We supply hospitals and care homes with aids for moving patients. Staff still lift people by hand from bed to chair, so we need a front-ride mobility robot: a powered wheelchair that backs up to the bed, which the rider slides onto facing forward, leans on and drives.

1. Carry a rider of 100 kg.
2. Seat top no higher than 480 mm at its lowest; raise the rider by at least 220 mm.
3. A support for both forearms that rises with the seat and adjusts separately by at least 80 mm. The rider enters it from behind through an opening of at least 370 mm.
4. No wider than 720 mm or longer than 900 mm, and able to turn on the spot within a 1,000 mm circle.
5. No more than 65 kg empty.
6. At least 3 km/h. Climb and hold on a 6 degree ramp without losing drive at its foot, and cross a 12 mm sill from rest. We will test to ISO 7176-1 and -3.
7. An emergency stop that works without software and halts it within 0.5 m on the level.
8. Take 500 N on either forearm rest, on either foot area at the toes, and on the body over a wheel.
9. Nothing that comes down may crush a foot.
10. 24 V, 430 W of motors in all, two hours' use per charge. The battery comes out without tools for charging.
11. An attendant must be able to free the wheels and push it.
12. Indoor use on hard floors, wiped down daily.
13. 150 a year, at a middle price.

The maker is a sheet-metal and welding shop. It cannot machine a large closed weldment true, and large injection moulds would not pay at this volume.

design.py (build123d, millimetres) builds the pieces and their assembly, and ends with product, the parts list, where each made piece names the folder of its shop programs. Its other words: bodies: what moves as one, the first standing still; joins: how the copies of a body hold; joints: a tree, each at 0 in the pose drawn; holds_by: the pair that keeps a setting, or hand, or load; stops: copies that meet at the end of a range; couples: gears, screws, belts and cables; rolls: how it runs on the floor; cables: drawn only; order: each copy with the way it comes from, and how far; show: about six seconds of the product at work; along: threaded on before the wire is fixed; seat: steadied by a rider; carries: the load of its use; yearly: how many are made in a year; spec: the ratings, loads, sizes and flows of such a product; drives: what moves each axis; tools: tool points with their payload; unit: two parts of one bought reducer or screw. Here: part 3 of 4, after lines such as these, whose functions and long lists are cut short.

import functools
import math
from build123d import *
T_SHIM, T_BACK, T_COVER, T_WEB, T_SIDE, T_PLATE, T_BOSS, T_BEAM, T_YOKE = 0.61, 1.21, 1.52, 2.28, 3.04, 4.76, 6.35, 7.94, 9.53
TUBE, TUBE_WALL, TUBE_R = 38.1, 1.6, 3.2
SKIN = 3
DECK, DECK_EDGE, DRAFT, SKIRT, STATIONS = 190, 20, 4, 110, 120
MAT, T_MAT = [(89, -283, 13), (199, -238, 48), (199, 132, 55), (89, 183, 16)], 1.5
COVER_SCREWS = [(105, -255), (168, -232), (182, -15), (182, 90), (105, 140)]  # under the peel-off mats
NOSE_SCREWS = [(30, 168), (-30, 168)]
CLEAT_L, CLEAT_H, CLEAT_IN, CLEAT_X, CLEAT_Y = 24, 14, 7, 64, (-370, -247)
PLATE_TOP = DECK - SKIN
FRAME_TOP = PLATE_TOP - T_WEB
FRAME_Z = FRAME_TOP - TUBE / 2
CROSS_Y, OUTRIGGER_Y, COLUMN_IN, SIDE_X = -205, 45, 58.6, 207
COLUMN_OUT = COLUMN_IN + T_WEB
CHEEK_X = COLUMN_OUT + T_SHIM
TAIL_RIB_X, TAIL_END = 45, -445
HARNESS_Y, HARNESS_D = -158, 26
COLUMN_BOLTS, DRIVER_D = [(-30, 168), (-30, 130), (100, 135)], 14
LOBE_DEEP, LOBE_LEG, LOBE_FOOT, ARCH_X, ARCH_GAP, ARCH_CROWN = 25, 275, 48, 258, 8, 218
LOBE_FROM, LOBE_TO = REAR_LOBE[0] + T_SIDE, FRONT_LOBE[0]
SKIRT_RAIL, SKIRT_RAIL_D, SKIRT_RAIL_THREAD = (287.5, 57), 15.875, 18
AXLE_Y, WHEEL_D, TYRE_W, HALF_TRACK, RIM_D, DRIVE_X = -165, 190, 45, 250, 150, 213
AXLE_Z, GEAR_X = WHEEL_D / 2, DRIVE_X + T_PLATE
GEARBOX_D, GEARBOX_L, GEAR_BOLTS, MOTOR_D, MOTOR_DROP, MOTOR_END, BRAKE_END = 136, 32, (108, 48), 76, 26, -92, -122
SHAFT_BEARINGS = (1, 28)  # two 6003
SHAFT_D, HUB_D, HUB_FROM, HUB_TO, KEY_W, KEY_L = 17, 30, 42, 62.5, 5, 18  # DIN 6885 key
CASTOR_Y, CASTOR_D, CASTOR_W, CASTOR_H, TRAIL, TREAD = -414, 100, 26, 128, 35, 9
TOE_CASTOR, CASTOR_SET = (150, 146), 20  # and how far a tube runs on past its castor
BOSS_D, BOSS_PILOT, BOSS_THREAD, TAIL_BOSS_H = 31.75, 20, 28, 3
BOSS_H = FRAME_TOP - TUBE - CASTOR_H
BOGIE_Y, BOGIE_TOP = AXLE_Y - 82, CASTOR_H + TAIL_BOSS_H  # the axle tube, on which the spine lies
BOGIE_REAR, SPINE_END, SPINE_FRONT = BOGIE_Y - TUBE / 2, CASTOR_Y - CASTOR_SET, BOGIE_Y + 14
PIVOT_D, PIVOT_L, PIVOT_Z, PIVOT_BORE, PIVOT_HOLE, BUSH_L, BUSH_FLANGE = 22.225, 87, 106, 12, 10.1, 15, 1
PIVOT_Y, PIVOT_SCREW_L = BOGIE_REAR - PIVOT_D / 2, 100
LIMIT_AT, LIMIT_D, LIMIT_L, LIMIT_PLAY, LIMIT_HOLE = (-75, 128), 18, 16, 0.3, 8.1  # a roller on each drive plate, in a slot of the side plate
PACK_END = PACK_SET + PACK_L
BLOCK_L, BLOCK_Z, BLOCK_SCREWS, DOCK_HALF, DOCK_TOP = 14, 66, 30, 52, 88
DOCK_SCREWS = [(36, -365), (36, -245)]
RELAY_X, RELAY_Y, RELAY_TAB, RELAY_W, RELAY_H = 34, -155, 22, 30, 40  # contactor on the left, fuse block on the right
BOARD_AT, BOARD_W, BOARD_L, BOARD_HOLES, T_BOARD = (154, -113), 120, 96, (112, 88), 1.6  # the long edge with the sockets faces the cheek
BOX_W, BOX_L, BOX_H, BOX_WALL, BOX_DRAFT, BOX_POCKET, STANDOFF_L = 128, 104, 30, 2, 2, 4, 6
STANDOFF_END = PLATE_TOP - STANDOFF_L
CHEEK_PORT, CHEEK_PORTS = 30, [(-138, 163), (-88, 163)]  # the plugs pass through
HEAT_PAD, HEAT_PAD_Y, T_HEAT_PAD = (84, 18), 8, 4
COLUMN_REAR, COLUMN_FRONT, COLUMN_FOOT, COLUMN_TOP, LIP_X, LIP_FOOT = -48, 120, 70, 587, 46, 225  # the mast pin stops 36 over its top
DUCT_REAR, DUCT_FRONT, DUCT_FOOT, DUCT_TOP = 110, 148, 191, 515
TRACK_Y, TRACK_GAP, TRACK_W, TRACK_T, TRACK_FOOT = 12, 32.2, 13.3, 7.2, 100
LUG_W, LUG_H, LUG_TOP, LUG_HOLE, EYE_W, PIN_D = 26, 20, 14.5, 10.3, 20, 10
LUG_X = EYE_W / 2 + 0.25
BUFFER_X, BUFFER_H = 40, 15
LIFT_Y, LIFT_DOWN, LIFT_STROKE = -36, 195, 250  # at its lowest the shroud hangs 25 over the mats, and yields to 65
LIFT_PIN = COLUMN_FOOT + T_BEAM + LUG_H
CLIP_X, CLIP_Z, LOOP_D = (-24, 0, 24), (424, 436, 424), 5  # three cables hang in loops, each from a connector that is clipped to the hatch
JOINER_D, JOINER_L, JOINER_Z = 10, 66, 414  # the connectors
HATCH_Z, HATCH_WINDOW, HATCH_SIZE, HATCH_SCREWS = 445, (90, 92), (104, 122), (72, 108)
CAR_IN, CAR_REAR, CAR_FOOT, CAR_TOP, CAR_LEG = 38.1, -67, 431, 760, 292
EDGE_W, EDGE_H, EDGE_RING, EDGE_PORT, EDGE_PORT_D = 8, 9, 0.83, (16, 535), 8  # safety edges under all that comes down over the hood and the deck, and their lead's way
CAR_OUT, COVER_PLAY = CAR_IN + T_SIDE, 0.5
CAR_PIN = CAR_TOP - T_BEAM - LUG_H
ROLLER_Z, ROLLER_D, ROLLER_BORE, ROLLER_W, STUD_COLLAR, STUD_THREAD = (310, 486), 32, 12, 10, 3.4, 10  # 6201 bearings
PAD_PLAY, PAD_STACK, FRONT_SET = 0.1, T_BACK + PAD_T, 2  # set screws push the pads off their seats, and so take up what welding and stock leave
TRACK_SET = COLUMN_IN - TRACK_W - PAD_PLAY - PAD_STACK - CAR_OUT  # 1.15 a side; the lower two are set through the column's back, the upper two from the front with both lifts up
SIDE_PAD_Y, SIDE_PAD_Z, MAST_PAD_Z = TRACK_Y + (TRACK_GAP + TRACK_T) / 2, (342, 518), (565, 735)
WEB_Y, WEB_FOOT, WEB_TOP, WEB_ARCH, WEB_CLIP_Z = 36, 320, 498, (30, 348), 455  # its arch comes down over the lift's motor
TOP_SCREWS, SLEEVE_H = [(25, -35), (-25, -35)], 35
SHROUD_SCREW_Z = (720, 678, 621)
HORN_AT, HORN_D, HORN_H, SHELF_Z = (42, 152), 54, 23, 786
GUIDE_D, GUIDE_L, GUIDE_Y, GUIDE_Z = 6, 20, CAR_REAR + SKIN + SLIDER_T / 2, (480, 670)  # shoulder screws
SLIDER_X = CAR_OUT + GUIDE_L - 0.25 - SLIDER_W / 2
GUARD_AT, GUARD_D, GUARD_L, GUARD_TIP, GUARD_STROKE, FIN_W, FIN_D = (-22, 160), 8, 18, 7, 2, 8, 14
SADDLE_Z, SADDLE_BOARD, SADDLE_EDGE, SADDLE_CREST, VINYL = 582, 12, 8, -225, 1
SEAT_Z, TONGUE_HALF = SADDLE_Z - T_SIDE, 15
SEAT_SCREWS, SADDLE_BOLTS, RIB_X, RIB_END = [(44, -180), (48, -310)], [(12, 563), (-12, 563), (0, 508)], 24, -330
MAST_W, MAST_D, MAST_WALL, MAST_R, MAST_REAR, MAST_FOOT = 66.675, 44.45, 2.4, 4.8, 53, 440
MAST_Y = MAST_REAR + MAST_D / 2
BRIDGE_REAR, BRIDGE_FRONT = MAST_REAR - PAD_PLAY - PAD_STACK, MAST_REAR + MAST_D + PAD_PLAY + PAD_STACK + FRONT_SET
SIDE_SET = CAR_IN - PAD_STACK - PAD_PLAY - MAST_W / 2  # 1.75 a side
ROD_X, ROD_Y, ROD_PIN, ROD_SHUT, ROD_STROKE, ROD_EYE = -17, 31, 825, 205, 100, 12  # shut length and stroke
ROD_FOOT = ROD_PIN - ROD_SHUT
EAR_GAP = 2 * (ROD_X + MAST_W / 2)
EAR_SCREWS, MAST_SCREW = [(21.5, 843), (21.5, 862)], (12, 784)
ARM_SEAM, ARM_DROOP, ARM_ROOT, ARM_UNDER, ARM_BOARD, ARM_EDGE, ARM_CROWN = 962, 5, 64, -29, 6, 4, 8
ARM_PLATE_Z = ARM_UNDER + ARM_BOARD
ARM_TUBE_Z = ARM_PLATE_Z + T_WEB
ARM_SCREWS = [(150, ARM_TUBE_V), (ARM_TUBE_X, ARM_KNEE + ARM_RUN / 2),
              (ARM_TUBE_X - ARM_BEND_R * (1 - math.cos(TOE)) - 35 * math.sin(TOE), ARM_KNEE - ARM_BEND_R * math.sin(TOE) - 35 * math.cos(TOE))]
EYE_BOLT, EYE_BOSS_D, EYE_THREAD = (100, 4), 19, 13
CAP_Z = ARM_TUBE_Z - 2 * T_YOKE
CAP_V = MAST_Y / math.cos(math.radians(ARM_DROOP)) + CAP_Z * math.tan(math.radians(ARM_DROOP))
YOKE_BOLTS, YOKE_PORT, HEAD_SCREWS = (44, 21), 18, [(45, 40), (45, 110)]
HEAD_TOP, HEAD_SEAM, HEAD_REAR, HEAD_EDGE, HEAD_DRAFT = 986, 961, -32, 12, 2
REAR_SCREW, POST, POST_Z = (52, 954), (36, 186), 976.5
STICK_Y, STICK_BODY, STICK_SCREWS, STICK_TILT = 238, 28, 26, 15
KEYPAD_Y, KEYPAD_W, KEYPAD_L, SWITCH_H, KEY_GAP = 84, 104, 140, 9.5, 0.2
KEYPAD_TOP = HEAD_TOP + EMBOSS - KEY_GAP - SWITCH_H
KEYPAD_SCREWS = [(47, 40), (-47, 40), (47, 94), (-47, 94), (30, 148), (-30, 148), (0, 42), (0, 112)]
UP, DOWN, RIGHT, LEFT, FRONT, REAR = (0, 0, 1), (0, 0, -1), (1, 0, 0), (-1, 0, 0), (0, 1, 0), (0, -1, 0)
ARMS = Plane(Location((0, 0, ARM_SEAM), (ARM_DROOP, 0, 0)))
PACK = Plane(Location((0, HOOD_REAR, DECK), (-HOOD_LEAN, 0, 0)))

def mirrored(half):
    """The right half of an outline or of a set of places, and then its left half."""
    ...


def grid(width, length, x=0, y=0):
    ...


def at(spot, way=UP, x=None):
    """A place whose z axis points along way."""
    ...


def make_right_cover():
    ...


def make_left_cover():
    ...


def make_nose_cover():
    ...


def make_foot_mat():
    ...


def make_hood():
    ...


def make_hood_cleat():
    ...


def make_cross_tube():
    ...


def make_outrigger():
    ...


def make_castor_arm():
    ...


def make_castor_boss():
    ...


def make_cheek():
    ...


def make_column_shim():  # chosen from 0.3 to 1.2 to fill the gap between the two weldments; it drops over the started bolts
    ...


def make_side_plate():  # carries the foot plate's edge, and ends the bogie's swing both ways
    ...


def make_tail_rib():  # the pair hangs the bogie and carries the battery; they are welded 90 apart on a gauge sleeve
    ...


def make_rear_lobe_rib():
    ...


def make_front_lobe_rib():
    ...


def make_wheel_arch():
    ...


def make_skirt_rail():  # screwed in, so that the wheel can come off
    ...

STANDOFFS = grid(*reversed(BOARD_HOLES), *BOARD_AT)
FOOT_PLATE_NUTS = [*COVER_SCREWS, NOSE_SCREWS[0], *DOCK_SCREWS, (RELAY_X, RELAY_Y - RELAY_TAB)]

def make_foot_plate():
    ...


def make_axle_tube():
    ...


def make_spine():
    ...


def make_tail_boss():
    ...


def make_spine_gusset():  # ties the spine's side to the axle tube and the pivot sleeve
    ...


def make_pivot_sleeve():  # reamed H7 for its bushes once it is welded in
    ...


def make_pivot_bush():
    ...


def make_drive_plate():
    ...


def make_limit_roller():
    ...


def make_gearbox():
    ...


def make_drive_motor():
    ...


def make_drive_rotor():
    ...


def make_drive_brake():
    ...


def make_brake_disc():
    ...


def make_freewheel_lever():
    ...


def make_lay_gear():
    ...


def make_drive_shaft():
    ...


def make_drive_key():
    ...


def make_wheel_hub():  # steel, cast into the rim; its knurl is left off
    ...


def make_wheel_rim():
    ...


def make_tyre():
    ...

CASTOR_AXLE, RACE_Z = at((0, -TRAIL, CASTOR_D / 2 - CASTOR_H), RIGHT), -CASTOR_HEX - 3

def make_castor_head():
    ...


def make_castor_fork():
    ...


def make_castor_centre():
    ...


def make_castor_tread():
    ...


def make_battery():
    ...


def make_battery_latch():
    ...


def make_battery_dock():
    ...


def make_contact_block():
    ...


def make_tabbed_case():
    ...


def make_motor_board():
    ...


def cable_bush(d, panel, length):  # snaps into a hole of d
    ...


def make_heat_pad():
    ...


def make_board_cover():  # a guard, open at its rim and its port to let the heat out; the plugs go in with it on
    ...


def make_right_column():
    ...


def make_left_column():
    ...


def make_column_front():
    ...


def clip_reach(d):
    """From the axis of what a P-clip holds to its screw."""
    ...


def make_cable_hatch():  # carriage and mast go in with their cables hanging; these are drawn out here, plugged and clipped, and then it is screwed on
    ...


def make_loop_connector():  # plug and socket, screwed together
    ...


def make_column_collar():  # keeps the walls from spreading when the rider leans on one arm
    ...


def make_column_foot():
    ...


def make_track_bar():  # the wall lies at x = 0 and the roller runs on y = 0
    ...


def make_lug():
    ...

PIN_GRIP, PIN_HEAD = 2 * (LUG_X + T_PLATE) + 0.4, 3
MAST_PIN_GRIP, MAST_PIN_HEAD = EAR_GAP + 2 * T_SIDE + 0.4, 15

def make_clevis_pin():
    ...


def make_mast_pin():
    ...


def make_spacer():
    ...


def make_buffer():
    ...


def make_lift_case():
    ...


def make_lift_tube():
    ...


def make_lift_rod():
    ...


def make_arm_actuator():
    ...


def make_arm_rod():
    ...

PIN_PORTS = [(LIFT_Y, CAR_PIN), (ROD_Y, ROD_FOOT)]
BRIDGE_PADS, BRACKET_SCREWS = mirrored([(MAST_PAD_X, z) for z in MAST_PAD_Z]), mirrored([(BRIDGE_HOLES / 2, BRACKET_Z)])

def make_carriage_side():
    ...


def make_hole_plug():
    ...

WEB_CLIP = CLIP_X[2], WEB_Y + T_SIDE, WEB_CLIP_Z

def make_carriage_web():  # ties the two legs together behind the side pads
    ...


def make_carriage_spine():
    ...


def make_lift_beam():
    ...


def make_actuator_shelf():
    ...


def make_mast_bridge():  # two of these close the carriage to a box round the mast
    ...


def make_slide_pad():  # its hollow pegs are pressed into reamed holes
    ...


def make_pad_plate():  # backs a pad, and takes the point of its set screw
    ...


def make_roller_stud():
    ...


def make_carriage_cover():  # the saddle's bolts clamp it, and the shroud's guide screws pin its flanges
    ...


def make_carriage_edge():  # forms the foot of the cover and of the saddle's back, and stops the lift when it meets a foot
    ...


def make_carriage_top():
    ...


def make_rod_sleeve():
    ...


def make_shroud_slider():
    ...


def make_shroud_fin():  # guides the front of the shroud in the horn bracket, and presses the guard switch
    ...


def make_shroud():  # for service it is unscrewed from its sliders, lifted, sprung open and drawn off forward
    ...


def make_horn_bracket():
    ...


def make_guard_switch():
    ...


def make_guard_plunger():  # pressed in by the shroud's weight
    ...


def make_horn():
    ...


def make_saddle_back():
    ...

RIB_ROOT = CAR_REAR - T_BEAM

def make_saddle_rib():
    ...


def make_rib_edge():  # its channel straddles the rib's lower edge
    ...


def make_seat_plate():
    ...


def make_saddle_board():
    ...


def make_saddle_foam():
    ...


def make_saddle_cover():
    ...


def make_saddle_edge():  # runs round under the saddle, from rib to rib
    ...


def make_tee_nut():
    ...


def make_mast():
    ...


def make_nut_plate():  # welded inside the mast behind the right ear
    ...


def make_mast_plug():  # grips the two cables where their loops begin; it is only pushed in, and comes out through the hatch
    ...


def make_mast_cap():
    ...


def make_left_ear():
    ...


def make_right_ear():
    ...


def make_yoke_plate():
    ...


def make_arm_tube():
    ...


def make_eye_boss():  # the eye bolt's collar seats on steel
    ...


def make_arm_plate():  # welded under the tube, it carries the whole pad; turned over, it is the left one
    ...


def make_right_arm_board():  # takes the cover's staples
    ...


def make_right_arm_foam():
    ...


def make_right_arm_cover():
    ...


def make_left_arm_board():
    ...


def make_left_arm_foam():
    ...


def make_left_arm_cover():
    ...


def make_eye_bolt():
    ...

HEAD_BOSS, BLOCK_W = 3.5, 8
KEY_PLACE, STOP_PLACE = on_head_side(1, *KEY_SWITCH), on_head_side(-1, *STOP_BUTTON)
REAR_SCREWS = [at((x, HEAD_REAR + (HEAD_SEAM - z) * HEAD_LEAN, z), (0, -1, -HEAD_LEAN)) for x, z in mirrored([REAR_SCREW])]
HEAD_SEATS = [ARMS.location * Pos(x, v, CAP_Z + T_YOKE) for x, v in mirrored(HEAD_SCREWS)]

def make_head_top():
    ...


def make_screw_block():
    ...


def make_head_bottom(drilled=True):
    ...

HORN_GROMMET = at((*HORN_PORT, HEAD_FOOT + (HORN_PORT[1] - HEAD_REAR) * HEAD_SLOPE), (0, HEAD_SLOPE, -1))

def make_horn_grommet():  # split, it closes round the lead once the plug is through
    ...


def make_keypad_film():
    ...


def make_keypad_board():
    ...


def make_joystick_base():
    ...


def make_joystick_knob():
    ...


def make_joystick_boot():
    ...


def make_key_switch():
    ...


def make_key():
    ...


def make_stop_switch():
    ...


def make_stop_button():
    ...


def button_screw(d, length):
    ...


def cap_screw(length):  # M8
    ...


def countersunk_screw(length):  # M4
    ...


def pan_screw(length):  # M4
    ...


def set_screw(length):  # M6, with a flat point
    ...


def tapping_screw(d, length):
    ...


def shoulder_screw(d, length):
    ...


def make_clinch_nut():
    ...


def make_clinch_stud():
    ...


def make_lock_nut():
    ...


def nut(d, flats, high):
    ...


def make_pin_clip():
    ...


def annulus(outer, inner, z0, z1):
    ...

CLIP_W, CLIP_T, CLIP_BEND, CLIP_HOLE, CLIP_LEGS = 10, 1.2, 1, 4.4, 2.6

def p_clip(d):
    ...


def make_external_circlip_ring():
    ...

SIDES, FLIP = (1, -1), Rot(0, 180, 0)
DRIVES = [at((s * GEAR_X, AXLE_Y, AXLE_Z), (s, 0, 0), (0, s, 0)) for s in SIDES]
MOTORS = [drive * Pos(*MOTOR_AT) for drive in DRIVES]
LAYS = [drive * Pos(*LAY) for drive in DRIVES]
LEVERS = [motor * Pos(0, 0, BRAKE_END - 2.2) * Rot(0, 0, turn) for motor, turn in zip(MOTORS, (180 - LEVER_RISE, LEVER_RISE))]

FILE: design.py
PIVOT = at((0, PIVOT_Y, PIVOT_Z), RIGHT)
PIVOT_SCREW = at((PIVOT_SCREW_L - TAIL_RIB_X - T_PLATE, PIVOT_Y, PIVOT_Z), LEFT)
LIMITS = [at((s * DRIVE_X, *LIMIT_AT), (-s, 0, 0), UP) for s in SIDES]
BOARDS = [at((s * BOARD_AT[0], BOARD_AT[1], STANDOFF_END), DOWN, (0, s, 0)) for s in SIDES]
CASTORS = [Pos(x, y, CASTOR_H) for x, y in ((0, CASTOR_Y), *mirrored([TOE_CASTOR]))]
TRACKS = [at((s * COLUMN_IN, TRACK_Y + k * TRACK_GAP / 2, (TRACK_FOOT + COLUMN_TOP) / 2), (0, 0, -s * k), (-s, 0, 0)) for s in SIDES for k in SIDES]
LUGS = [Pos(x + s * (LUG_X + T_PLATE / 2), y, z) * Rot(turn, 0, 0) for x, y, z, turn in ((0, LIFT_Y, LIFT_PIN, 0), (0, LIFT_Y, CAR_PIN, 180), (ROD_X, ROD_Y, ROD_FOOT, 0)) for s in SIDES]
PINS = [at((x - LUG_X - T_PLATE, y, z), LEFT, FRONT) for x, y, z in ((0, LIFT_Y, LIFT_PIN), (0, LIFT_Y, CAR_PIN), (ROD_X, ROD_Y, ROD_FOOT))]
MAST_PIN = at((-MAST_W / 2 - T_SIDE, ROD_Y, ROD_PIN), LEFT, FRONT)
STUDS = [at((s * CAR_OUT, TRACK_Y, z), (s, 0, 0), UP) for s in SIDES for z in ROLLER_Z]
PADS = [*[at((s * (CAR_OUT + TRACK_SET), SIDE_PAD_Y, z), (s, 0, 0), UP) for s in SIDES for z in SIDE_PAD_Z],
        *[at((s * (CAR_IN - SIDE_SET), MAST_Y, z), (-s, 0, 0), FRONT) for s in SIDES for z in MAST_PAD_Z],
        *[at((x, y, z), way, RIGHT) for y, way in ((BRIDGE_REAR, FRONT), (BRIDGE_FRONT - FRONT_SET, REAR)) for x, z in BRIDGE_PADS]]
GUIDES = [at((s * CAR_OUT, GUIDE_Y, z), (s, 0, 0), UP) for s in SIDES for z in GUIDE_Z]
CLIPS, CARRIAGE_CLIP = [at((x, DUCT_FRONT, z), REAR, RIGHT) for x, z in zip(CLIP_X, CLIP_Z)], at(WEB_CLIP, FRONT, LEFT)
JOINER_Y = DUCT_FRONT - CLIP_T - JOINER_D / 2
JOINERS = [Pos(x, JOINER_Y, JOINER_Z) for x in CLIP_X]
LIFT, ARM_LIFT, SADDLE, YOKE = Pos(0, LIFT_Y, LIFT_PIN), Pos(ROD_X, ROD_Y, ROD_FOOT), Pos(0, 0, SADDLE_Z), ARMS.location
STICK, GUARD = Pos(0, STICK_Y, HEAD_TOP), Pos(*GUARD_AT, SHELF_Z)

if __name__ == "__main__":
    m3x6, m3x8, m4x6, m4x8, m4x12, m5x8, m5x12, m6x16, m8x20 = (button_screw(*size) for size in ((3, 6), (3, 8), (4, 6), (4, 8), (4, 12), (5, 8), (5, 12), (6, 16), (8, 20)))
    cap_m8, flush_m4, short_tapper, tapper, long_tapper = cap_screw(20), countersunk_screw(8), tapping_screw(2.9, 8), tapping_screw(2.9, 9.5), tapping_screw(4.2, 16)
    assembly = Compound(children=[
        Pos(-SIDE_X, CROSS_Y, FRAME_Z) * make_cross_tube(),  # Cross tube-1
        *[Pos(x, 0, 0) * make_cheek() for x in (CHEEK_X, -CHEEK_X - T_PLATE)],  # Cheek
        *[Pos(s * (CHEEK_X + T_PLATE), OUTRIGGER_Y, FRAME_Z) * Rot(0, 0, 90 - 90 * s) * make_outrigger() for s in SIDES],  # Outrigger
        *[Pos(x, y + CASTOR_SET, FRAME_Z) * Rot(0, 0, -90) * make_castor_arm() for x, y in mirrored([TOE_CASTOR])],  # Castor arm
        *[castor * Pos(0, 0, BOSS_H) * make_castor_boss() for castor in CASTORS[1:]],  # Castor boss
        *[Pos(x, 0, 0) * make_tail_rib() for x in (TAIL_RIB_X, -TAIL_RIB_X - T_PLATE)],  # Tail rib

        *[Pos(x, 0, 0) * make_side_plate() for x in (SIDE_X, -SIDE_X - T_SIDE)],  # Side plate
        *[Pos(0, y, 0) * Rot(0, 0, turn) * make_rear_lobe_rib() for y, turn in ((LOBE_FROM - T_SIDE, 0), (LOBE_FROM, 180))],  # Rear lobe rib
        *[Pos(0, y, 0) * Rot(0, 0, turn) * make_front_lobe_rib() for y, turn in ((LOBE_TO, 0), (LOBE_TO + T_SIDE, 180))],  # Front lobe rib
        *[Pos(x, 0, 0) * make_wheel_arch() for x in (ARCH_X, -ARCH_X - T_SIDE)],  # Wheel arch
        *[at((x, (LOBE_FROM + LOBE_TO) / 2, z), FRONT) * make_skirt_rail() for x, z in mirrored([SKIRT_RAIL])],  # Skirt rail
        *[at((x, y, z), way) * m6x16 for y, way in ((LOBE_FROM - T_SIDE, REAR), (LOBE_TO + T_SIDE, FRONT)) for x, z in mirrored([SKIRT_RAIL])],  # Rail screw
        *[Pos(0, 0, PLATE_TOP - T_WEB / 2) * turn * make_foot_plate() for turn in (Pos(), FLIP)],  # Foot plate
        *[at((s * x, y, PLATE_TOP), DOWN) * annulus(4.2, 3, 0, STANDOFF_L) for s in SIDES for x, y in STANDOFFS],  # Standoff
        *[at((s * x, y, FRAME_TOP), DOWN) * make_clinch_nut() for s in SIDES for x, y in FOOT_PLATE_NUTS],  # Clinch nut
        *[board * Pos(0, HEAT_PAD_Y, T_WEB - STANDOFF_L) * make_heat_pad() for board in BOARDS],  # Heat pad
        *[board * make_motor_board() for board in BOARDS],  # Motor board
        *[board * make_board_cover() for board in BOARDS],  # Board cover
        *[board * Pos(x, y, T_BOARD + BOX_WALL) * m3x8 for board in BOARDS for x, y in grid(*BOARD_HOLES)],  # Board screw
        Pos(-DRIVE_X, BOGIE_Y, BOGIE_TOP - TUBE / 2) * make_axle_tube(),  # Axle tube-1
        Pos(0, SPINE_END, BOGIE_TOP + TUBE / 2) * Rot(0, 0, 90) * make_spine(),  # Spine-1
        CASTORS[0] * Pos(0, 0, TAIL_BOSS_H) * make_tail_boss(),  # Tail boss-1
        *[Pos(x, 0, 0) * make_spine_gusset() for x in (TUBE / 2, -TUBE / 2 - T_SIDE)],  # Spine gusset
        PIVOT * make_pivot_sleeve(),  # Pivot sleeve-1
        *[PIVOT * turn * Pos(0, 0, PIVOT_L / 2) * make_pivot_bush() for turn in (Pos(), FLIP)],  # Pivot bush
        PIVOT_SCREW * shoulder_screw(PIN_D, PIVOT_SCREW_L),  # Pivot screw-1
        PIVOT_SCREW * FLIP * annulus(16, 8.4, 0, 1.6),  # Pivot washer-1
        PIVOT_SCREW * FLIP * Pos(0, 0, 1.6) * nut(8, 13, 6.8),  # Pivot nut, thread lock-1
        *[Pos(x, 0, 0) * make_drive_plate() for x in (DRIVE_X, -GEAR_X)],  # Drive plate
        *[limit * Pos(0, 0, -T_PLATE) * FLIP * nut(8, 13, 6.8) for limit in LIMITS],  # Limit nut
        *[limit * Pos(0, 0, LIMIT_L / 2) * make_limit_roller() for limit in LIMITS],  # Limit roller
        *[limit * shoulder_screw(PIN_D, LIMIT_L) for limit in LIMITS],  # Limit screw, thread lock
        *[drive * make_gearbox() for drive in DRIVES],  # Gearbox
        *[motor * make_drive_motor() for motor in MOTORS],  # Drive motor
        *[motor * make_drive_rotor() for motor in MOTORS],  # Drive rotor
        *[motor * make_drive_brake() for motor in MOTORS],  # Drive brake
        *[motor * make_brake_disc() for motor in MOTORS],  # Brake disc
        *[lever * make_freewheel_lever() for lever in LEVERS],  # Freewheel lever
        *[lay * make_lay_gear() for lay in LAYS],  # Lay gear
        *[drive * make_drive_shaft() for drive in DRIVES],  # Drive shaft
        *[drive * make_drive_key() for drive in DRIVES],  # Drive key
        *[drive * Pos(0, 0, z) * annulus(22.8, SHAFT_D, 0, 10) for drive in DRIVES for z in SHAFT_BEARINGS],  # Shaft bearing inner ring
        *[drive * Pos(0, 0, z) * annulus(35, 22.9, 0, 10) for drive in DRIVES for z in SHAFT_BEARINGS],  # Shaft bearing outer ring
        *[drive * annulus(32, 22, 38.2, HUB_FROM - 0.5) for drive in DRIVES],  # Shaft seal
        *[drive * Pos(x, y, -T_PLATE) * FLIP * cap_m8 for drive in DRIVES for x, y in grid(*GEAR_BOLTS)],  # Gearbox bolt, thread lock
        *[drive * make_wheel_hub() for drive in DRIVES],  # Wheel hub
        *[drive * make_wheel_rim() for drive in DRIVES],  # Wheel rim
        *[drive * make_tyre() for drive in DRIVES],  # Tyre
        *[drive * Pos(0, 0, HUB_TO) * annulus(25, 6.4, 0, 1.5) for drive in DRIVES],  # Hub washer
        *[drive * Pos(0, 0, HUB_TO + 1.5) * m6x16 for drive in DRIVES],  # Hub screw, thread lock
        *[castor * make_castor_head() for castor in CASTORS],  # Castor head
        *[castor * make_castor_fork() for castor in CASTORS],  # Castor fork
        *[castor * CASTOR_AXLE * make_castor_centre() for castor in CASTORS],  # Castor wheel
        *[castor * CASTOR_AXLE * make_castor_tread() for castor in CASTORS],  # Castor tread
        *[at((s * CHEEK_X, y, z), (-s, 0, 0)) * cable_bush(CHEEK_PORT, T_PLATE, 7) for s in SIDES for y, z in CHEEK_PORTS],  # Cheek grommet
        Pos(0, HARNESS_Y, PLATE_TOP) * cable_bush(HARNESS_D, T_WEB, 5),  # Deck grommet-1
        make_battery_dock(),  # Battery dock-1
        *[Pos(x, y, PLATE_TOP + T_COVER) * m4x8 for x, y in mirrored(DOCK_SCREWS)],  # Dock screw
        PACK.location * make_contact_block(),  # Contact block-1
        *[PACK.location * at((s * BLOCK_SCREWS / 2, PACK_END + BLOCK_L + T_COVER, BLOCK_Z), FRONT) * m4x8 for s in SIDES],  # Block screw
        Pos(-RELAY_X, RELAY_Y, PLATE_TOP) * make_tabbed_case(),  # Contactor-1
        Pos(RELAY_X, RELAY_Y, PLATE_TOP) * make_tabbed_case(),  # Fuse-1
        *[Pos(s * RELAY_X, RELAY_Y - RELAY_TAB, PLATE_TOP + 2) * m4x8 for s in SIDES],  # Tab screw
        PACK.location * make_battery(),  # Battery-1
        PACK.location * make_battery_latch(),  # Battery latch-1
        make_right_cover(),  # Right cover-1
        make_left_cover(),  # Left cover-1
        make_nose_cover(),  # Nose cover-1
        *[Pos(x, y, DECK) * flush_m4 for x, y in mirrored(COVER_SCREWS) + NOSE_SCREWS],  # Cover screw
        *[Pos(0, 0, DECK) * turn * make_foot_mat() for turn in (Pos(), Pos(0, 0, T_MAT) * FLIP)],  # Foot mat
        make_hood(),  # Hood-1
        *[Pos(s * CLEAT_X, y, DECK) * Rot(0, 0, 90 - 90 * s) * make_hood_cleat() for s in SIDES for y in CLEAT_Y],  # Hood cleat
        *[at((s * CLEAT_X, y, FRAME_TOP), DOWN) * long_tapper for s in SIDES for y in CLEAT_Y],  # Hood screw
        make_right_column(),  # Right column-1
        make_left_column(),  # Left column-1
        make_column_front(),  # Column front-1
        Pos(0, 0, DUCT_TOP) * make_column_collar(),  # Column collar-1
        Pos(0, 0, COLUMN_FOOT) * make_column_foot(),  # Column foot-1
        *[track * make_track_bar() for track in TRACKS],  # Track bar
        *[lug * make_lug() for lug in LUGS],  # Lug
        *[at((s * COLUMN_IN, y, z), (-s, 0, 0), UP) * nut(8, 13, 6.8) for s in SIDES for y, z in COLUMN_BOLTS],  # Column nut
        *[Pos(x, 0, 0) * make_column_shim() for x in (COLUMN_OUT, -CHEEK_X)],  # Column shim
        *[at((s * (CHEEK_X + T_PLATE), y, z), (s, 0, 0)) * cap_screw(16) for s in SIDES for y, z in COLUMN_BOLTS],  # Column bolt, thread lock
        *[Pos(s * BUFFER_X, TRACK_Y, COLUMN_FOOT + T_BEAM) * make_buffer() for s in SIDES],  # Buffer
        Pos(0, DUCT_FRONT, 0) * make_cable_hatch(),  # Cable hatch-1
        *[at((x, DUCT_FRONT + T_COVER, z), FRONT) * m4x6 for x, z in grid(*HATCH_SCREWS, 0, HATCH_Z)],  # Hatch screw
        JOINERS[0] * make_loop_connector(),  # Stop connector-1
        JOINERS[1] * make_loop_connector(),  # Bus connector-1
        JOINERS[2] * make_loop_connector(),  # Arm connector-1
        *[place * p_clip(JOINER_D) for place in CLIPS],  # Connector clip
        *[place * Pos(clip_reach(JOINER_D), 0, -T_COVER) * make_clinch_stud() for place in CLIPS],  # Clip stud
        *[place * Pos(clip_reach(JOINER_D), 0, CLIP_LEGS) * make_lock_nut() for place in CLIPS],  # Clip nut
        CARRIAGE_CLIP * p_clip(LOOP_D),  # Cable clip-1
        CARRIAGE_CLIP * Pos(clip_reach(LOOP_D), 0, CLIP_LEGS) * m4x8,  # Clip screw-1
        LIFT * make_lift_case(),  # Lift motor-1
        LIFT * make_lift_tube(),  # Lift tube-1
        LIFT * Pos(0, 0, LIFT_DOWN) * make_lift_rod(),  # Lift rod-1
        *[pin * make_clevis_pin() for pin in PINS],  # Clevis pin
        *[pin * Pos(0, 0, -grip - 1.05) * make_pin_clip() for pin, grip in (*[(pin, PIN_GRIP) for pin in PINS], (MAST_PIN, MAST_PIN_GRIP))],  # Pin clip
        *[Pos(x, 0, 0) * make_carriage_side() for x in (CAR_IN, -CAR_OUT)],  # Carriage side
        Pos(0, CAR_REAR + T_COVER, 0) * make_carriage_spine(),  # Carriage spine-1
        Pos(0, LIFT_Y, CAR_TOP - T_BEAM) * make_lift_beam(),  # Lift beam-1
        Pos(0, ROD_Y, ROD_FOOT - LUG_H - T_BEAM) * make_actuator_shelf(),  # Actuator shelf-1
        *[Pos(0, y, 0) * make_mast_bridge() for y in (BRIDGE_REAR - T_PLATE / 2, BRIDGE_FRONT + T_PLATE / 2)],  # Mast bridge
        Pos(0, WEB_Y, 0) * make_carriage_web(),  # Carriage web-1
        *[guide * Pos(0, 0, -T_SIDE) * FLIP * nut(5, 8, 4.7) for guide in GUIDES],  # Guide nut
        *[pad * make_pad_plate() for pad in PADS],  # Pad plate
        *[pad * Pos(0, 0, T_BACK) * make_slide_pad() for pad in PADS],  # Slide pad
        *[pad * Pos(0, 0, -6) * FLIP * set_screw(6) for pad in PADS[:8] + PADS[12:]],  # Pad set screw, thread lock
        *[at((s * CAR_OUT, y, z), (s, 0, 0)) * make_hole_plug() for s in SIDES for y, z in PIN_PORTS],  # Hole plug
        *[stud * make_roller_stud() for stud in STUDS],  # Roller stud
        *[stud * Pos(0, 0, -T_SIDE) * FLIP * nut(STUD_THREAD, 16, 8.4) for stud in STUDS],  # Stud nut, thread lock
        *[stud * Pos(0, 0, STUD_COLLAR) * annulus(18.4, ROLLER_BORE, 0, ROLLER_W) for stud in STUDS],  # Roller inner ring
        *[stud * Pos(0, 0, STUD_COLLAR) * annulus(ROLLER_D, 18.5, 0, ROLLER_W) for stud in STUDS],  # Roller outer ring
        *[stud * Pos(0, 0, STUD_COLLAR + ROLLER_W + 0.05) * make_external_circlip_ring() for stud in STUDS],  # Roller clip
        ARM_LIFT * make_arm_actuator(),  # Arm actuator-1
        ARM_LIFT * make_arm_rod(),  # Arm rod-1
        make_carriage_cover(),  # Carriage cover-1
        *[Pos(s * SLIDER_X, GUIDE_Y, 0) * make_shroud_slider() for s in SIDES],  # Shroud slider
        *[guide * shoulder_screw(GUIDE_D, GUIDE_L) for guide in GUIDES],  # Guide screw, thread lock
        Pos(0, 0, CAR_TOP) * make_carriage_top(),  # Carriage top-1
        Pos(ROD_X, ROD_Y, CAR_TOP + T_COVER) * Rot(0, -90, 0) * make_rod_sleeve(),  # Rod sleeve-1
        *[Pos(x, y, CAR_TOP + T_COVER) * m5x8 for x, y in TOP_SCREWS],  # Top screw
        make_horn_bracket(),  # Horn bracket-1
        *[at((x, BRIDGE_FRONT + T_PLATE + T_WEB, z), FRONT) * m4x8 for x, z in BRACKET_SCREWS],  # Bracket screw
        Pos(*HORN_AT, SHELF_Z) * make_horn(),  # Horn-1
        at((*HORN_AT, SHELF_Z - T_WEB), DOWN) * m4x8,  # Horn screw-1
        GUARD * make_guard_switch(),  # Guard switch-1
        GUARD * make_guard_plunger(),  # Guard plunger-1
        GUARD * Pos(0, 0, -T_WEB) * FLIP * nut(GUARD_D, 13, 4),  # Guard nut-1
        make_shroud(),  # Shroud-1
        Pos(GUARD_AT[0], 0, 0) * make_shroud_fin(),  # Shroud fin-1
        *[at((s * SLIDER_X, CAR_REAR, z), REAR) * pan_screw(12) for s in SIDES for z in SHROUD_SCREW_Z],  # Shroud screw
        Pos(0, CAR_REAR, 0) * make_saddle_back(),  # Saddle back-1
        *[Pos(s * RIB_X, 0, 0) * make_saddle_rib() for s in SIDES],  # Saddle rib
        Pos(0, 0, SEAT_Z) * make_seat_plate(),  # Seat plate-1
        *[at((x, CAR_REAR - T_BEAM, z), REAR) * m8x20 for x, z in SADDLE_BOLTS],  # Saddle bolt, thread lock
        at((EDGE_PORT[0], RIB_ROOT, EDGE_PORT[1]), REAR) * cable_bush(EDGE_PORT_D, T_BEAM, 19),  # Edge grommet-1
        make_carriage_edge(),  # Carriage edge-1
        *[Pos(s * RIB_X, 0, 0) * make_rib_edge() for s in SIDES],  # Rib edge
        SADDLE * make_saddle_edge(),  # Saddle edge-1
        SADDLE * make_saddle_board(),  # Saddle board-1
        *[SADDLE * Pos(x, y, SADDLE_BOARD) * make_tee_nut() for x, y in mirrored(SEAT_SCREWS)],  # Tee nut
        SADDLE * make_saddle_foam(),  # Saddle foam-1
        SADDLE * make_saddle_cover(),  # Saddle cover-1
        *[at((x, y, SEAT_Z), DOWN) * m6x16 for x, y in mirrored(SEAT_SCREWS)],  # Seat screw
        make_mast(),  # Mast-1
        YOKE * Pos(0, CAP_V, CAP_Z) * make_mast_cap(),  # Mast cap-1
        Pos(-MAST_W / 2 - T_SIDE, 0, 0) * make_left_ear(),  # Left ear-1
        make_right_ear(),  # Right ear-1
        Pos(0, MAST_REAR + MAST_WALL, 0) * make_nut_plate(),  # Nut plate-1
        Pos(0, MAST_Y, MAST_FOOT + 1) * make_mast_plug(),  # Mast plug-1
        *[at((x, MAST_REAR - T_SIDE, z), REAR) * m5x12 for x, z in EAR_SCREWS],  # Ear screw
        at((MAST_SCREW[0], MAST_REAR, MAST_SCREW[1]), REAR) * m4x8,  # Mast screw-1
        MAST_PIN * make_mast_pin(),  # Mast pin-1
        *[at((ROD_X + s * (EAR_GAP + ROD_EYE) / 4, ROD_Y, ROD_PIN), RIGHT) * make_spacer() for s in SIDES],  # Spacer
        YOKE * Pos(0, 0, CAP_Z + T_YOKE) * make_yoke_plate(),  # Yoke plate-1
        YOKE * make_arm_tube(),  # Arm tube-1
        *[YOKE * Pos(0, 0, ARM_PLATE_Z + T_WEB / 2) * turn * make_arm_plate() for turn in (Pos(), FLIP)],  # Arm plate
        *[YOKE * Pos(x, v, ARM_PLATE_Z) * make_eye_boss() for x, v in mirrored([EYE_BOLT])],  # Eye boss
        *[YOKE * Pos(x, v, ARM_TUBE_Z) * cap_m8 for x, v in grid(*YOKE_BOLTS, 0, CAP_V)],  # Yoke bolt
        YOKE * Pos(0, CAP_V, ARM_TUBE_Z) * cable_bush(YOKE_PORT, T_YOKE, 20),  # Mast grommet-1
        YOKE * make_right_arm_board(),  # Right arm board-1
        YOKE * make_left_arm_board(),  # Left arm board-1
        YOKE * make_right_arm_foam(),  # Right arm foam-1
        YOKE * make_left_arm_foam(),  # Left arm foam-1
        YOKE * make_right_arm_cover(),  # Right arm cover-1
        YOKE * make_left_arm_cover(),  # Left arm cover-1
        *[YOKE * at((x, v, ARM_UNDER), DOWN) * m5x12 for x, v in mirrored(ARM_SCREWS)],  # Arm screw
        *[YOKE * Pos(x, v, ARM_PLATE_Z - T_BOSS) * FLIP * make_eye_bolt() for x, v in mirrored([EYE_BOLT])],  # Eye bolt
        make_head_bottom(),  # Head bottom-1
        HORN_GROMMET * make_horn_grommet(),  # Horn grommet-1
        *[seat * Pos(0, 0, -HEAD_BOSS) * FLIP * m4x12 for seat in HEAD_SEATS],  # Head screw
        KEY_PLACE * make_key_switch(),  # Key switch-1
        KEY_PLACE * make_key(),  # Key-1
        KEY_PLACE * Pos(0, 0, -SKIN) * FLIP * nut(12, 18, 6),  # Key switch nut-1
        STOP_PLACE * make_stop_switch(),  # Stop switch-1
        STOP_PLACE * make_stop_button(),  # Emergency stop button-1
        STOP_PLACE * Pos(0, 0, -SKIN) * FLIP * nut(16, 24, 8),  # Stop switch nut-1
        make_head_top(),  # Head top-1
        *[Pos(s * REAR_SCREW[0], 0, 0) * make_screw_block() for s in SIDES],  # Screw block
        Pos(0, 0, HEAD_TOP) * make_keypad_film(),  # Keypad film-1
        Pos(0, KEYPAD_Y, KEYPAD_TOP - T_BOARD) * make_keypad_board(),  # Keypad board-1
        *[at((x, y, KEYPAD_TOP - T_BOARD), DOWN) * short_tapper for x, y in KEYPAD_SCREWS],  # Keypad screw
        STICK * make_joystick_base(),  # Joystick base-1
        STICK * make_joystick_knob(),  # Joystick knob-1
        STICK * make_joystick_boot(),  # Joystick boot-1
        *[STICK * at((x, y, -SKIN), DOWN) * m3x6 for x, y in grid(STICK_SCREWS, STICK_SCREWS)],  # Joystick screw
        *[place * tapper for place in REAR_SCREWS],  # Rear screw
        *[at((x, y, POST_Z - HEAD_BOSS), DOWN) * tapper for x, y in mirrored([POST])],  # Post screw
    ])


# ---------------------------------------------------------------- product

def each(name, *numbers):
    """Copies of a piece: each("Lug", 3, 4), or each("Lug", range(1, 7))."""
    return [f"{name}-{k}" for n in numbers for k in (n if isinstance(n, range) else [n])]


def first(name, count):
    return each(name, range(1, count + 1))


def ones(*names, k=1):
    return [f"{name}-{k}" for name in names]


def shared(copies, pair):
    """The first half of the copies goes with the right one of a pair, and the rest with the left."""
    return [(copy, f"{pair}-{1 + 2 * k // len(copies)}") for k, copy in enumerate(copies)]


def spot(place, *local):
    return [round(c, 2) for c in (place * Pos(*local)).position]


def put(copies, way=None, travel=40, **more):
    step = {"put": [copies] if isinstance(copies, str) else copies, **more}
    return {**step, "from": [round(c, 4) for c in way], "travel": travel} if way else step


def group(name, *steps):
    return {"group": name, "steps": list(steps)}


def made(name, material, finish):
    return name, {"folder": name.lower().replace(" ", "_"), "material": material, "finish": finish}


def bought(name, sold_as, material, finish, grams, *threads):
    return name, {"bought": sold_as, "material": material, "finish": finish, "grams": grams, **({"threads": list(threads)} if threads else {})}


def thread(male, d, start, end, pitch=None):
    return {"male": male, "d": d, "pitch": pitch or PITCH[d], "from": list(start), "to": list(end)}


def hinge(name, on, moves, place, **more):
    return {"name": name, "type": "hinge", "on": on, "moves": moves, "at": spot(place, 0, 0, 0), "axis": [round(c, 4) for c in place.z_axis.direction], **more}


def cable(d, finish, *stops):
    """stops: (body, x, y, z); the cable heads from each stop's neighbour to the next."""
    spots = [Vector(*stop[1:]) for stop in stops]
    legs = [(b - a).normalized() for a, b in zip(spots, spots[1:])]
    ways = [(a + b).normalized() for a, b in zip([legs[0], *legs], [*legs, legs[-1]])]
    return {"d": d, "finish": finish, "through": [[stop[0], [round(c, 1) for c in here], [round(c, 3) for c in way]] for stop, here, way in zip(stops, spots, ways)]}


def on(body, *spots):
    return [(body, *s) for s in spots]


PITCH = {3: 0.5, 4: 0.7, 5: 0.8, 6: 1, 8: 1.25, 10: 1.5, 12: 1.75}
S235, S355, FREE_CUTTING = "mild steel S235", "structural steel S355", "free-cutting steel 11SMnPb30"
BLACK, NAVY, WHITE, BLUE = "black paint", "#0b2358 paint", "#e4e6ee plastic", "#124f90 plastic"
GEARMOTOR = "wheelchair gearmotor, suppressed brushed motor 24 V 130 W 3000 rpm, helical gearbox 28:1, spring brake sprung for 0.5 N m, with long freewheel lever and lever switch, Hall encoder"
LIFT_ACTUATOR = "linear actuator 24 V 120 W, 3000 N, 250 stroke, worm and lead screw, self-locking, end switches, Hall encoder, suppressed"
ARM_ACTUATOR = "linear actuator 24 V 50 W, 1500 N, 100 stroke, lead screw, self-locking, end switches, Hall encoder, suppressed"
WHEEL, STEM_CASTOR = "drive wheel 190 x 45, foam-filled tyre, steel hub with 17 keyed bore", "stem castor 100, polyurethane tread, double ball race, M12 x 25, 120 kg"
BATTERY = "lithium battery pack 24 V 10 Ah, 40 A, with protection board and thermistor"
JOYSTICK, GUARD_SWITCH = "two-axis Hall joystick 5 V, two outputs an axis, sprung to centre", "plunger switch M8, 24 V 0.1 A, gold contacts, 1.5 N, 2 stroke"
KEY, STOP = "key switch 12 mm, 24 V 3 A", "emergency stop switch 16 mm, 24 V 3 A, twist to release"
EDGE = "pressure-sensitive safety edge, made to length, normally closed, 24 V 10 mA, 25 N, 4 overtravel"
SIDE_NAMES, CASTOR_NAMES = ((1, "right"), (2, "left")), ((1, "castor"), (2, "right castor"), (3, "left castor"))
SLOPE, ARM_UP = tuple(-PACK.y_dir), tuple(ARMS.z_dir)
ARM_DOWN, KEY_OUT, STOP_OUT = tuple(-ARMS.z_dir), KEY_PLACE.z_axis.direction, STOP_PLACE.z_axis.direction
GEARMOTOR_PIECES = ["Gearbox", "Drive motor", "Drive rotor", "Drive brake", "Brake disc", "Freewheel lever", "Lay gear", "Drive shaft", "Drive key", "Shaft seal"]

# The machine screws are ordered with a nylon locking patch; those named so, the castors' stems, the buffers and the eye bolts get liquid thread lock.
# The column's nuts, the limit nuts and the guide nuts are unplated, for welding.
STANDARD = {"ISO7380 M3x6": ["Joystick screw"], "ISO7380 M3x8": ["Board screw"], "ISO7380 M4x6": ["Hatch screw"], "ISO7089 M8": ["Pivot washer"],
            "ISO7380 M4x8": ["Dock screw", "Tab screw", "Block screw", "Bracket screw", "Horn screw", "Clip screw", "Mast screw"], "ISO4026 M6x6": ["Pad set screw, thread lock"],
            "ISO7380 M4x12": ["Head screw"], "ISO7380 M5x8": ["Top screw"], "ISO7380 M5x12": ["Ear screw", "Arm screw"],
            "ISO7380 M6x16": ["Hub screw, thread lock", "Seat screw", "Rail screw"], "ISO7380 M8x20": ["Saddle bolt, thread lock"],
            "ISO4762 M8x16": ["Column bolt, thread lock"], "ISO4762 M8x20": ["Gearbox bolt, thread lock", "Yoke bolt"],
            "ISO10642 M4x8": ["Cover screw"], "TAPPING 2.9x8": ["Keypad screw"], "TAPPING 2.9x9.5": ["Rear screw", "Post screw"], "TAPPING 4.2x16": ["Hood screw"],
            "STANDOFF M3x6": ["Standoff"], "CLINCH M4": ["Clinch nut"], "STUD M4x12": ["Clip stud"], "ISO10511 M4": ["Clip nut"], "ISO4032 M8": ["Column nut", "Limit nut", "Pivot nut, thread lock"],
            "ISO4032 M5": ["Guide nut"], "ISO4032 M10": ["Stud nut, thread lock"], "ISO4035 M8x1": ["Guard nut"], "ISO4035 M12x1": ["Key switch nut"], "ISO4035 M16x1": ["Stop switch nut"],
            "DIN6799 8": ["Pin clip"], "BEARING 6201": ["Roller inner ring", "Roller outer ring"]}

PIECES = dict([
    *[made(name, S235, BLACK) for name in ("Cross tube", "Outrigger", "Castor arm", "Castor boss", "Cheek", "Side plate", "Foot plate", "Axle tube", "Spine", "Spine gusset", "Tail boss",
                                           "Pivot sleeve", "Battery dock", "Eye boss", "Horn bracket")],
    *[made(name, S235, NAVY) for name in ("Right column", "Left column", "Column front", "Cable hatch", "Column collar", "Column foot", "Lug", "Carriage side", "Carriage web", "Carriage spine",
                                          "Lift beam", "Actuator shelf", "Carriage cover", "Carriage top", "Rod sleeve", "Mast", "Mast cap", "Left ear", "Nut plate")],
    *[made(name, S355, NAVY) for name in ("Track bar", "Mast bridge", "Right ear", "Saddle back", "Saddle rib", "Seat plate")],
    *[made(name, S355, BLACK) for name in ("Tail rib", "Rear lobe rib", "Front lobe rib", "Wheel arch", "Drive plate", "Arm tube", "Arm plate", "Yoke plate")],
    made("Skirt rail", "aluminium 6061-T6", "aluminium"),
    made("Column shim", "galvanised steel DX51D", "zinc steel"),
    made("Pad plate", "stainless spring steel 301", "stainless steel"),
    *[made(name, FREE_CUTTING, "zinc steel") for name in ("Clevis pin", "Roller stud")],
    made("Mast pin", FREE_CUTTING, NAVY),
    *[made(name, "acetal (POM)", "black plastic") for name in ("Spacer", "Limit roller", "Shroud slider")],
    made("Slide pad", "acetal (POM)", "white plastic"),
    *[made(name, "ABS", WHITE) for name in ("Right cover", "Left cover", "Nose cover", "Hood", "Hood cleat", "Shroud", "Shroud fin", "Head top", "Head bottom", "Screw block")],
    made("Board cover", "ABS V0", "dark grey plastic"),
    made("Mast plug", "rubber EPDM", "black rubber"),
    made("Heat pad", "silicone", "grey plastic"),
    made("Foot mat", "rubber EPDM", "#123d75 plastic"),
    *[made(f"{pad} {layer}", material, finish) for pad in ("Saddle", "Right arm", "Left arm")
      for layer, material, finish in (("board", "plywood", "plywood"), ("foam", "foam", "#e8dfb8 plastic"), ("cover", "leather", BLUE))],
    made("Keypad film", "PET", "#a5bfe3 plastic"),
    *[made(name, "FR4", "green plastic") for name in ("Motor board", "Keypad board")],
    *[(name, {"bought": size}) for size, names in STANDARD.items() for name in names],
    ("Shroud screw", {"bought": "ISO7045 M4x12", "finish": "#e4e6ee paint"}),
    bought("Gearbox", GEARMOTOR, "aluminium A380", "aluminium", 800, *[thread(False, 8, (x, y, 0), (x, y, 18)) for x, y in grid(*GEAR_BOLTS)]),
    bought("Drive motor", GEARMOTOR, "steel", BLACK, 1100),
    bought("Drive rotor", GEARMOTOR, "steel", "steel", 750),
    bought("Drive brake", GEARMOTOR, "steel", "black plastic", 380),
    bought("Brake disc", GEARMOTOR, "steel", "steel", 50),
    bought("Freewheel lever", GEARMOTOR, "steel", "red plastic", 90),
    bought("Lay gear", GEARMOTOR, "steel", "steel", 90),
    bought("Drive shaft", GEARMOTOR, "steel", "steel", 280, thread(False, 6, (0, 0, HUB_TO - 0.5), (0, 0, HUB_TO - 19))),
    bought("Drive key", GEARMOTOR, "steel", "steel", 3),
    bought("Shaft bearing inner ring", GEARMOTOR, "steel", "steel", 14),
    bought("Shaft bearing outer ring", GEARMOTOR, "steel", "steel", 25),
    bought("Shaft seal", GEARMOTOR, "rubber NBR", "black rubber", 4),
    bought("Wheel hub", WHEEL, "steel C45", "steel", 75),
    bought("Wheel rim", WHEEL, "aluminium A380", "aluminium", 400),
    bought("Tyre", WHEEL, "rubber", "grey rubber", 330),
    bought("Hub washer", "large or penny washer M6, 25 x 1.5, zinc steel", "steel", "zinc steel", 5.4),
    bought("Pivot bush", "flanged plain bush 10 x 12 x 15, flange 18, plastic", "PA6", "dark grey plastic", 1),
    bought("Pivot screw", "shoulder screw 10 x 100, M8, ISO 7379, 12.9", "steel", "blackened steel", 76, thread(True, 8, (0, 0, -2.8), (0, 0, -13))),
    bought("Limit screw, thread lock", "shoulder screw 10 x 16, M8, ISO 7379, 12.9", "steel", "blackened steel", 24, thread(True, 8, (0, 0, -2.8), (0, 0, -13))),
    bought("Castor head", STEM_CASTOR, "steel", "zinc steel", 150, thread(True, 12, (0, 0, 0), (0, 0, 25))),
    bought("Castor fork", STEM_CASTOR, "steel", "zinc steel", 200),
    bought("Castor wheel", STEM_CASTOR, "PA6", "black plastic", 110),
    bought("Castor tread", STEM_CASTOR, "TPU", "#d6c52c plastic", 75),
    bought("Cheek grommet", "cable grommet, snap-in bush 30 x 7", "PA6", "black plastic", 1),
    bought("Deck grommet", "cable grommet, snap-in bush 26 x 5", "PA6", "black plastic", 0.7),
    bought("Mast grommet", "cable grommet, snap-in bush 18 x 20", "PA6", "black plastic", 1.3),
    bought("Edge grommet", "cable grommet, snap-in bush 8 x 19", "PA6", "black plastic", 0.5),
    bought("Battery", BATTERY, "ABS", "black plastic", 2100),
    bought("Battery latch", BATTERY, "stainless steel 304", "stainless steel", 4),
    bought("Contact block", "blind-mate battery connector 24 V 50 A, keyed", "PA6-GF30", "black plastic", 35,
           *[thread(False, 4, (s * BLOCK_SCREWS / 2, PACK_END + BLOCK_L, BLOCK_Z), (s * BLOCK_SCREWS / 2, PACK_END + BLOCK_L - 10, BLOCK_Z)) for s in SIDES]),
    bought("Contactor", "two-pole contactor 50 A, coil 24 V 2 W with diode", "PA6-GF30", "black plastic", 70),
    bought("Fuse", "blade fuses 20 A, 20 A and 3 A, 32 V, in a covered fuse block with a minus bar", "PA6-GF30", "black plastic", 55),
    bought("Buffer", "rubber buffer 20 x 15, stud M6 x 10", "rubber NR", "black rubber", 13, thread(True, 6, (0, 0, 0), (0, 0, -10))),
    bought("Cable clip", "nylon P-clip 5 mm, 10 wide, M4, black", "PA6", "black plastic", 0.6),
    bought("Connector clip", "nylon P-clip 10 mm, 10 wide, M4, black", "PA6", "black plastic", 0.8),
    *[bought(f"{name} connector", f"M8 cable plug and socket, moulded on, keyed, {poles}", "TPU", "black plastic", 14)
      for name, poles in (("Stop", "3 poles, 60 V 3 A"), ("Bus", "4 poles, 30 V 3 A"), ("Arm", "6 poles, 30 V 2 A"))],
    bought("Horn grommet", "split rubber cable grommet for an 18 mm hole, 3 mm panel, 3 mm cable", "rubber EPDM", "black rubber", 2),
    bought("Hole plug", "hole plug 20 mm, flat head 24, panel 0.8 to 3.2", "PA6", "black plastic", 1.3),
    bought("Carriage edge", f"{EDGE}, 86 long", "TPE", "#0b2358 plastic", 9),
    bought("Rib edge", f"{EDGE}, 260 long", "TPE", "black rubber", 16),
    bought("Saddle edge", f"{EDGE}, 650 long", "TPE", BLUE, 35),
    bought("Lift motor", LIFT_ACTUATOR, "steel", "grey paint", 1250),
    bought("Lift tube", LIFT_ACTUATOR, "aluminium 6063-T6", "aluminium", 480),
    bought("Lift rod", LIFT_ACTUATOR, "stainless steel 304", "stainless steel", 420),
    bought("Arm actuator", ARM_ACTUATOR, "aluminium A380", BLACK, 660),
    bought("Arm rod", ARM_ACTUATOR, "stainless steel 304", "blackened steel", 180),
    bought("Roller clip", "shaft circlip DIN 471 12 x 1, groove 11.5 x 1.1", "spring steel", "blackened steel", 0.5),
    bought("Guide screw, thread lock", "shoulder screw 6 x 20, M5, ISO 7379, 12.9", "steel", "blackened steel", 8.2, thread(True, 5, (0, 0, -2.4), (0, 0, -9.5))),
    bought("Guard switch", GUARD_SWITCH, "brass C360", "chrome", 6, thread(True, GUARD_D, (0, 0, 0), (0, 0, -9), 1)),
    bought("Guard plunger", GUARD_SWITCH, "stainless steel 304", "stainless steel", 0.5),
    bought("Horn", "electronic horn 24 V 1 W, 54 mm", "ABS", "black plastic", 40, thread(False, 4, (0, 0, 0), (0, 0, 8))),
    bought("Tee nut", "tee nut M6 x 9, four prongs, steel", "steel", "zinc steel", 3.8, thread(False, 6, (0, 0, -7.7), (0, 0, 1.3))),
    bought("Eye bolt", "eye bolt M6 x 13, ring 27, stainless", "stainless steel 304", "chrome", 16, thread(True, 6, (0, 0, 0), (0, 0, -EYE_THREAD))),
    bought("Joystick base", JOYSTICK, "PA6-GF30", "black plastic", 55, *[thread(False, 3, (x, y, 0), (x, y, 4.2)) for x, y in grid(STICK_SCREWS, STICK_SCREWS)]),
    bought("Joystick knob", JOYSTICK, "PA6", "black plastic", 18),
    bought("Joystick boot", JOYSTICK, "rubber EPDM", "black rubber", 6),
    bought("Key switch", KEY, "zinc", "chrome", 18, thread(True, 12, (0, 0, 0), (0, 0, -17), 1)),
    bought("Key", KEY, "nickel silver", "chrome", 7),
    bought("Stop switch", STOP, "PA6", "yellow plastic", 14, thread(True, 16, (0, 0, 0), (0, 0, -19), 1)),
    bought("Emergency stop button", STOP, "PC", "red plastic", 7),
])
for springy in ("Cable clip", "Connector clip", "Roller clip"):
    PIECES[springy]["flexible"] = True

DECK_NUTS = first("Clinch nut", 2 * len(FOOT_PLATE_NUTS))
BODIES = {
    "frame": ["Cross tube-1"],
    "bogie": [*ones("Axle tube", "Spine", "Tail boss", "Pivot sleeve", "Castor head"), *first("Gearbox bolt, thread lock", 8), *first("Shaft bearing outer ring", 4),
              *[copy for name in ("Spine gusset", "Pivot bush", "Drive plate", "Limit nut", "Limit roller", "Limit screw, thread lock", "Gearbox", "Drive motor", "Drive brake", "Shaft seal")
                for copy in first(name, 2)]],
    **{f"{side} wheel": [*ones("Drive shaft", "Drive key", "Wheel hub", "Wheel rim", "Tyre", "Hub washer", "Hub screw, thread lock", k=k), *each("Shaft bearing inner ring", 2 * k - 1, 2 * k)] for k, side in SIDE_NAMES},
    **{f"{side} lay shaft": each("Lay gear", k) for k, side in SIDE_NAMES},
    **{f"{side} rotor": ones("Drive rotor", "Brake disc", k=k) for k, side in SIDE_NAMES},
    **{f"{side} lever": each("Freewheel lever", k) for k, side in SIDE_NAMES},
    **{f"{name} fork": each("Castor fork", k) for k, name in CASTOR_NAMES},
    **{f"{name} wheel": ones("Castor wheel", "Castor tread", k=k) for k, name in CASTOR_NAMES},
    "carriage": [*each("Lug", range(3, 7)), *first("Slide pad", 16), *first("Pad plate", 16), *first("Pad set screw, thread lock", 12), *each("Clevis pin", 2, 3), *each("Pin clip", 2, 3),
                 *[copy for name in ("Roller stud", "Stud nut, thread lock", "Roller inner ring", "Roller clip", "Tee nut", "Seat screw", "Guide nut", "Guide screw, thread lock", "Hole plug")
                   for copy in first(name, 4)],
                 *[copy for name in ("Carriage side", "Mast bridge", "Top screw", "Bracket screw", "Saddle rib", "Rib edge") for copy in first(name, 2)], *first("Saddle bolt, thread lock", 3),
                 *ones("Lift rod", "Carriage web", "Carriage spine", "Lift beam", "Actuator shelf", "Arm actuator", "Clip screw", "Carriage cover", "Carriage top", "Rod sleeve", "Horn bracket",
                       "Horn", "Horn screw", "Guard switch", "Guard nut", "Saddle back", "Seat plate", "Saddle board", "Saddle foam", "Saddle cover", "Cable clip", "Carriage edge", "Saddle edge", "Edge grommet")],
    "shroud": [*ones("Shroud", "Shroud fin"), *first("Shroud slider", 2), *first("Shroud screw", 6)],
    "guard plunger": ["Guard plunger-1"],
    **{f"roller {k}": each("Roller outer ring", k) for k in range(1, 5)},
    "mast": [*ones("Mast", "Mast cap", "Left ear", "Right ear", "Mast pin", "Arm rod", "Yoke plate", "Arm tube", "Head bottom", "Head top", "Keypad film", "Keypad board", "Joystick base",
                   "Key switch", "Key switch nut", "Stop switch", "Stop switch nut", "Mast grommet", "Horn grommet", "Nut plate", "Mast plug", "Mast screw"), "Pin clip-4",
             *[f"{side} arm {layer}-1" for side in ("Right", "Left") for layer in ("board", "foam", "cover")],
             *[copy for name in ("Ear screw", "Spacer", "Arm plate", "Eye boss", "Eye bolt", "Rear screw", "Post screw", "Screw block") for copy in first(name, 2)],
             *[copy for name in ("Yoke bolt", "Head screw", "Joystick screw") for copy in first(name, 4)], *first("Arm screw", 6), *first("Keypad screw", 8)],
    "joystick": ones("Joystick knob", "Joystick boot"),
    "key": ["Key-1"],
    "stop button": ["Emergency stop button-1"],
}

WELDS = [("Spine-1", "Axle tube-1"), ("Pivot sleeve-1", "Axle tube-1"), ("Tail boss-1", "Spine-1"), ("Rod sleeve-1", "Carriage top-1"), ("Arm tube-1", "Yoke plate-1"),
         *[(copy, "Mast-1") for copy in ones("Mast cap", "Left ear", "Nut plate")], ("Column collar-1", "Column front-1"), ("Actuator shelf-1", "Mast bridge-1")]
for k, side in SIDE_NAMES:
    cheek, outrigger, side_plate, foot_plate, carriage_side, rib = ones("Cheek", "Outrigger", "Side plate", "Foot plate", "Carriage side", "Saddle rib", k=k)
    castor_arm, tail_rib, rear_rib, front_rib, drive_plate = ones("Castor arm", "Tail rib", "Rear lobe rib", "Front lobe rib", "Drive plate", k=k)
    WELDS += [(plate, tube) for plate in (cheek, side_plate, foot_plate) for tube in ("Cross tube-1", outrigger)]
    WELDS += [(foot_plate, copy) for copy in (cheek, side_plate, castor_arm, tail_rib, rear_rib, front_rib)]
    WELDS += [(castor_arm, outrigger), (f"Castor boss-{k}", castor_arm), (tail_rib, "Cross tube-1"), (rear_rib, tail_rib), (front_rib, cheek)]
    WELDS += [(copy, end) for copy in (side_plate, f"Wheel arch-{k}") for end in (rear_rib, front_rib)]
    WELDS += [(drive_plate, "Axle tube-1"), (f"Limit nut-{k}", drive_plate), *[(f"Spine gusset-{k}", copy) for copy in ones("Spine", "Axle tube", "Pivot sleeve")]]
    WELDS += [(f"Arm plate-{k}", "Arm tube-1"), (f"Eye boss-{k}", f"Arm plate-{k}")]
    WELDS += [(copy, f"{side.title()} column-1") for copy in ("Column front-1", "Column collar-1", "Column foot-1", *each("Track bar", 2 * k - 1, 2 * k), *each("Column nut", range(3 * k - 2, 3 * k + 1)))]
    WELDS += [(copy, carriage_side) for copy in (*ones("Carriage web", "Carriage spine", "Lift beam", "Actuator shelf"), *first("Mast bridge", 2), *each("Guide nut", 2 * k - 1, 2 * k))]
    WELDS += [*zip(each("Lug", k, k + 2, k + 4), ones("Column foot", "Lift beam", "Actuator shelf")), (rib, "Saddle back-1"), (rib, "Seat plate-1")]
GLUED = [("Foot mat-1", "Right cover-1"), ("Foot mat-2", "Left cover-1"), ("Keypad film-1", "Head top-1"), *[(cleat, "Hood-1") for cleat in first("Hood cleat", 4)],
         ("Shroud fin-1", "Shroud-1"), *[(block, "Head top-1") for block in first("Screw block", 2)],
         *zip(first("Heat pad", 2), first("Foot plate", 2)),
         ("Carriage edge-1", "Carriage spine-1"), ("Saddle edge-1", "Saddle cover-1"), *zip(first("Rib edge", 2), first("Saddle rib", 2)),
         ("Battery latch-1", "Battery-1"),  # part of the pack as sold
         ("Saddle foam-1", "Saddle board-1"), ("Right arm foam-1", "Arm plate-1"), ("Left arm foam-1", "Arm plate-2"),
         *[(f"{pad} cover-1", f"{pad} board-1") for pad in ("Saddle", "Right arm", "Left arm")]]  # the covers are stapled
CLINCHED = [*shared(first("Standoff", 8), "Foot plate"), *shared(DECK_NUTS, "Foot plate"), *[(stud, "Cable hatch-1") for stud in first("Clip stud", 3)]]
PRESSED = [*CLINCHED,  # the sheet flows into each one's groove and knurl
           *shared(first("Slide pad", 4), "Carriage side"), *shared(each("Slide pad", range(5, 9)), "Carriage side"), *shared(each("Slide pad", range(9, 17)), "Mast bridge"),
           *[(bush, "Pivot sleeve-1") for bush in first("Pivot bush", 2)], ("Mast plug-1", "Mast-1"),
           *[(tee, "Saddle board-1") for tee in first("Tee nut", 4)],  # held by their prongs
           ("Lift tube-1", "Lift motor-1")]  # screwed together by the actuator's maker
SNAPPED = [("Battery-1", "Battery dock-1"), *shared(first("Cheek grommet", 4), "Cheek"), *[("Deck grommet-1", plate) for plate in first("Foot plate", 2)], ("Mast grommet-1", "Yoke plate-1"),
           ("Horn grommet-1", "Head bottom-1"), ("Edge grommet-1", "Saddle back-1"), *shared(first("Hole plug", 4), "Carriage side")]
CONNECTORS = ones("Stop connector", "Bus connector", "Arm connector")
CLAMPED = list(zip(first("Connector clip", 3), CONNECTORS))


def gearmotor_steps(k, out):
    inward = tuple(-c for c in out)
    unit = [*ones(*GEARMOTOR_PIECES, k=k), *each("Shaft bearing inner ring", 2 * k - 1, 2 * k), *each("Shaft bearing outer ring", 2 * k - 1, 2 * k)]
    return [put(unit, DOWN, 120), put(each("Gearbox bolt, thread lock", range(4 * k - 3, 4 * k + 1)), inward, 22), put(ones("Wheel hub", "Wheel rim", "Tyre", k=k), out, 60),
            put(f"Hub washer-{k}", out), put(f"Hub screw, thread lock-{k}", out)]


def castor_step(k):
    return put(ones("Castor head", "Castor fork", "Castor wheel", "Castor tread", k=k), DOWN)


def column_steps(k, side, inward):
    return [group(f"{side} column", put(f"{side.title()} column-1"), put([*each("Track bar", 2 * k - 1, 2 * k), *each("Column nut", range(3 * k - 2, 3 * k + 1))], inward, 30))]
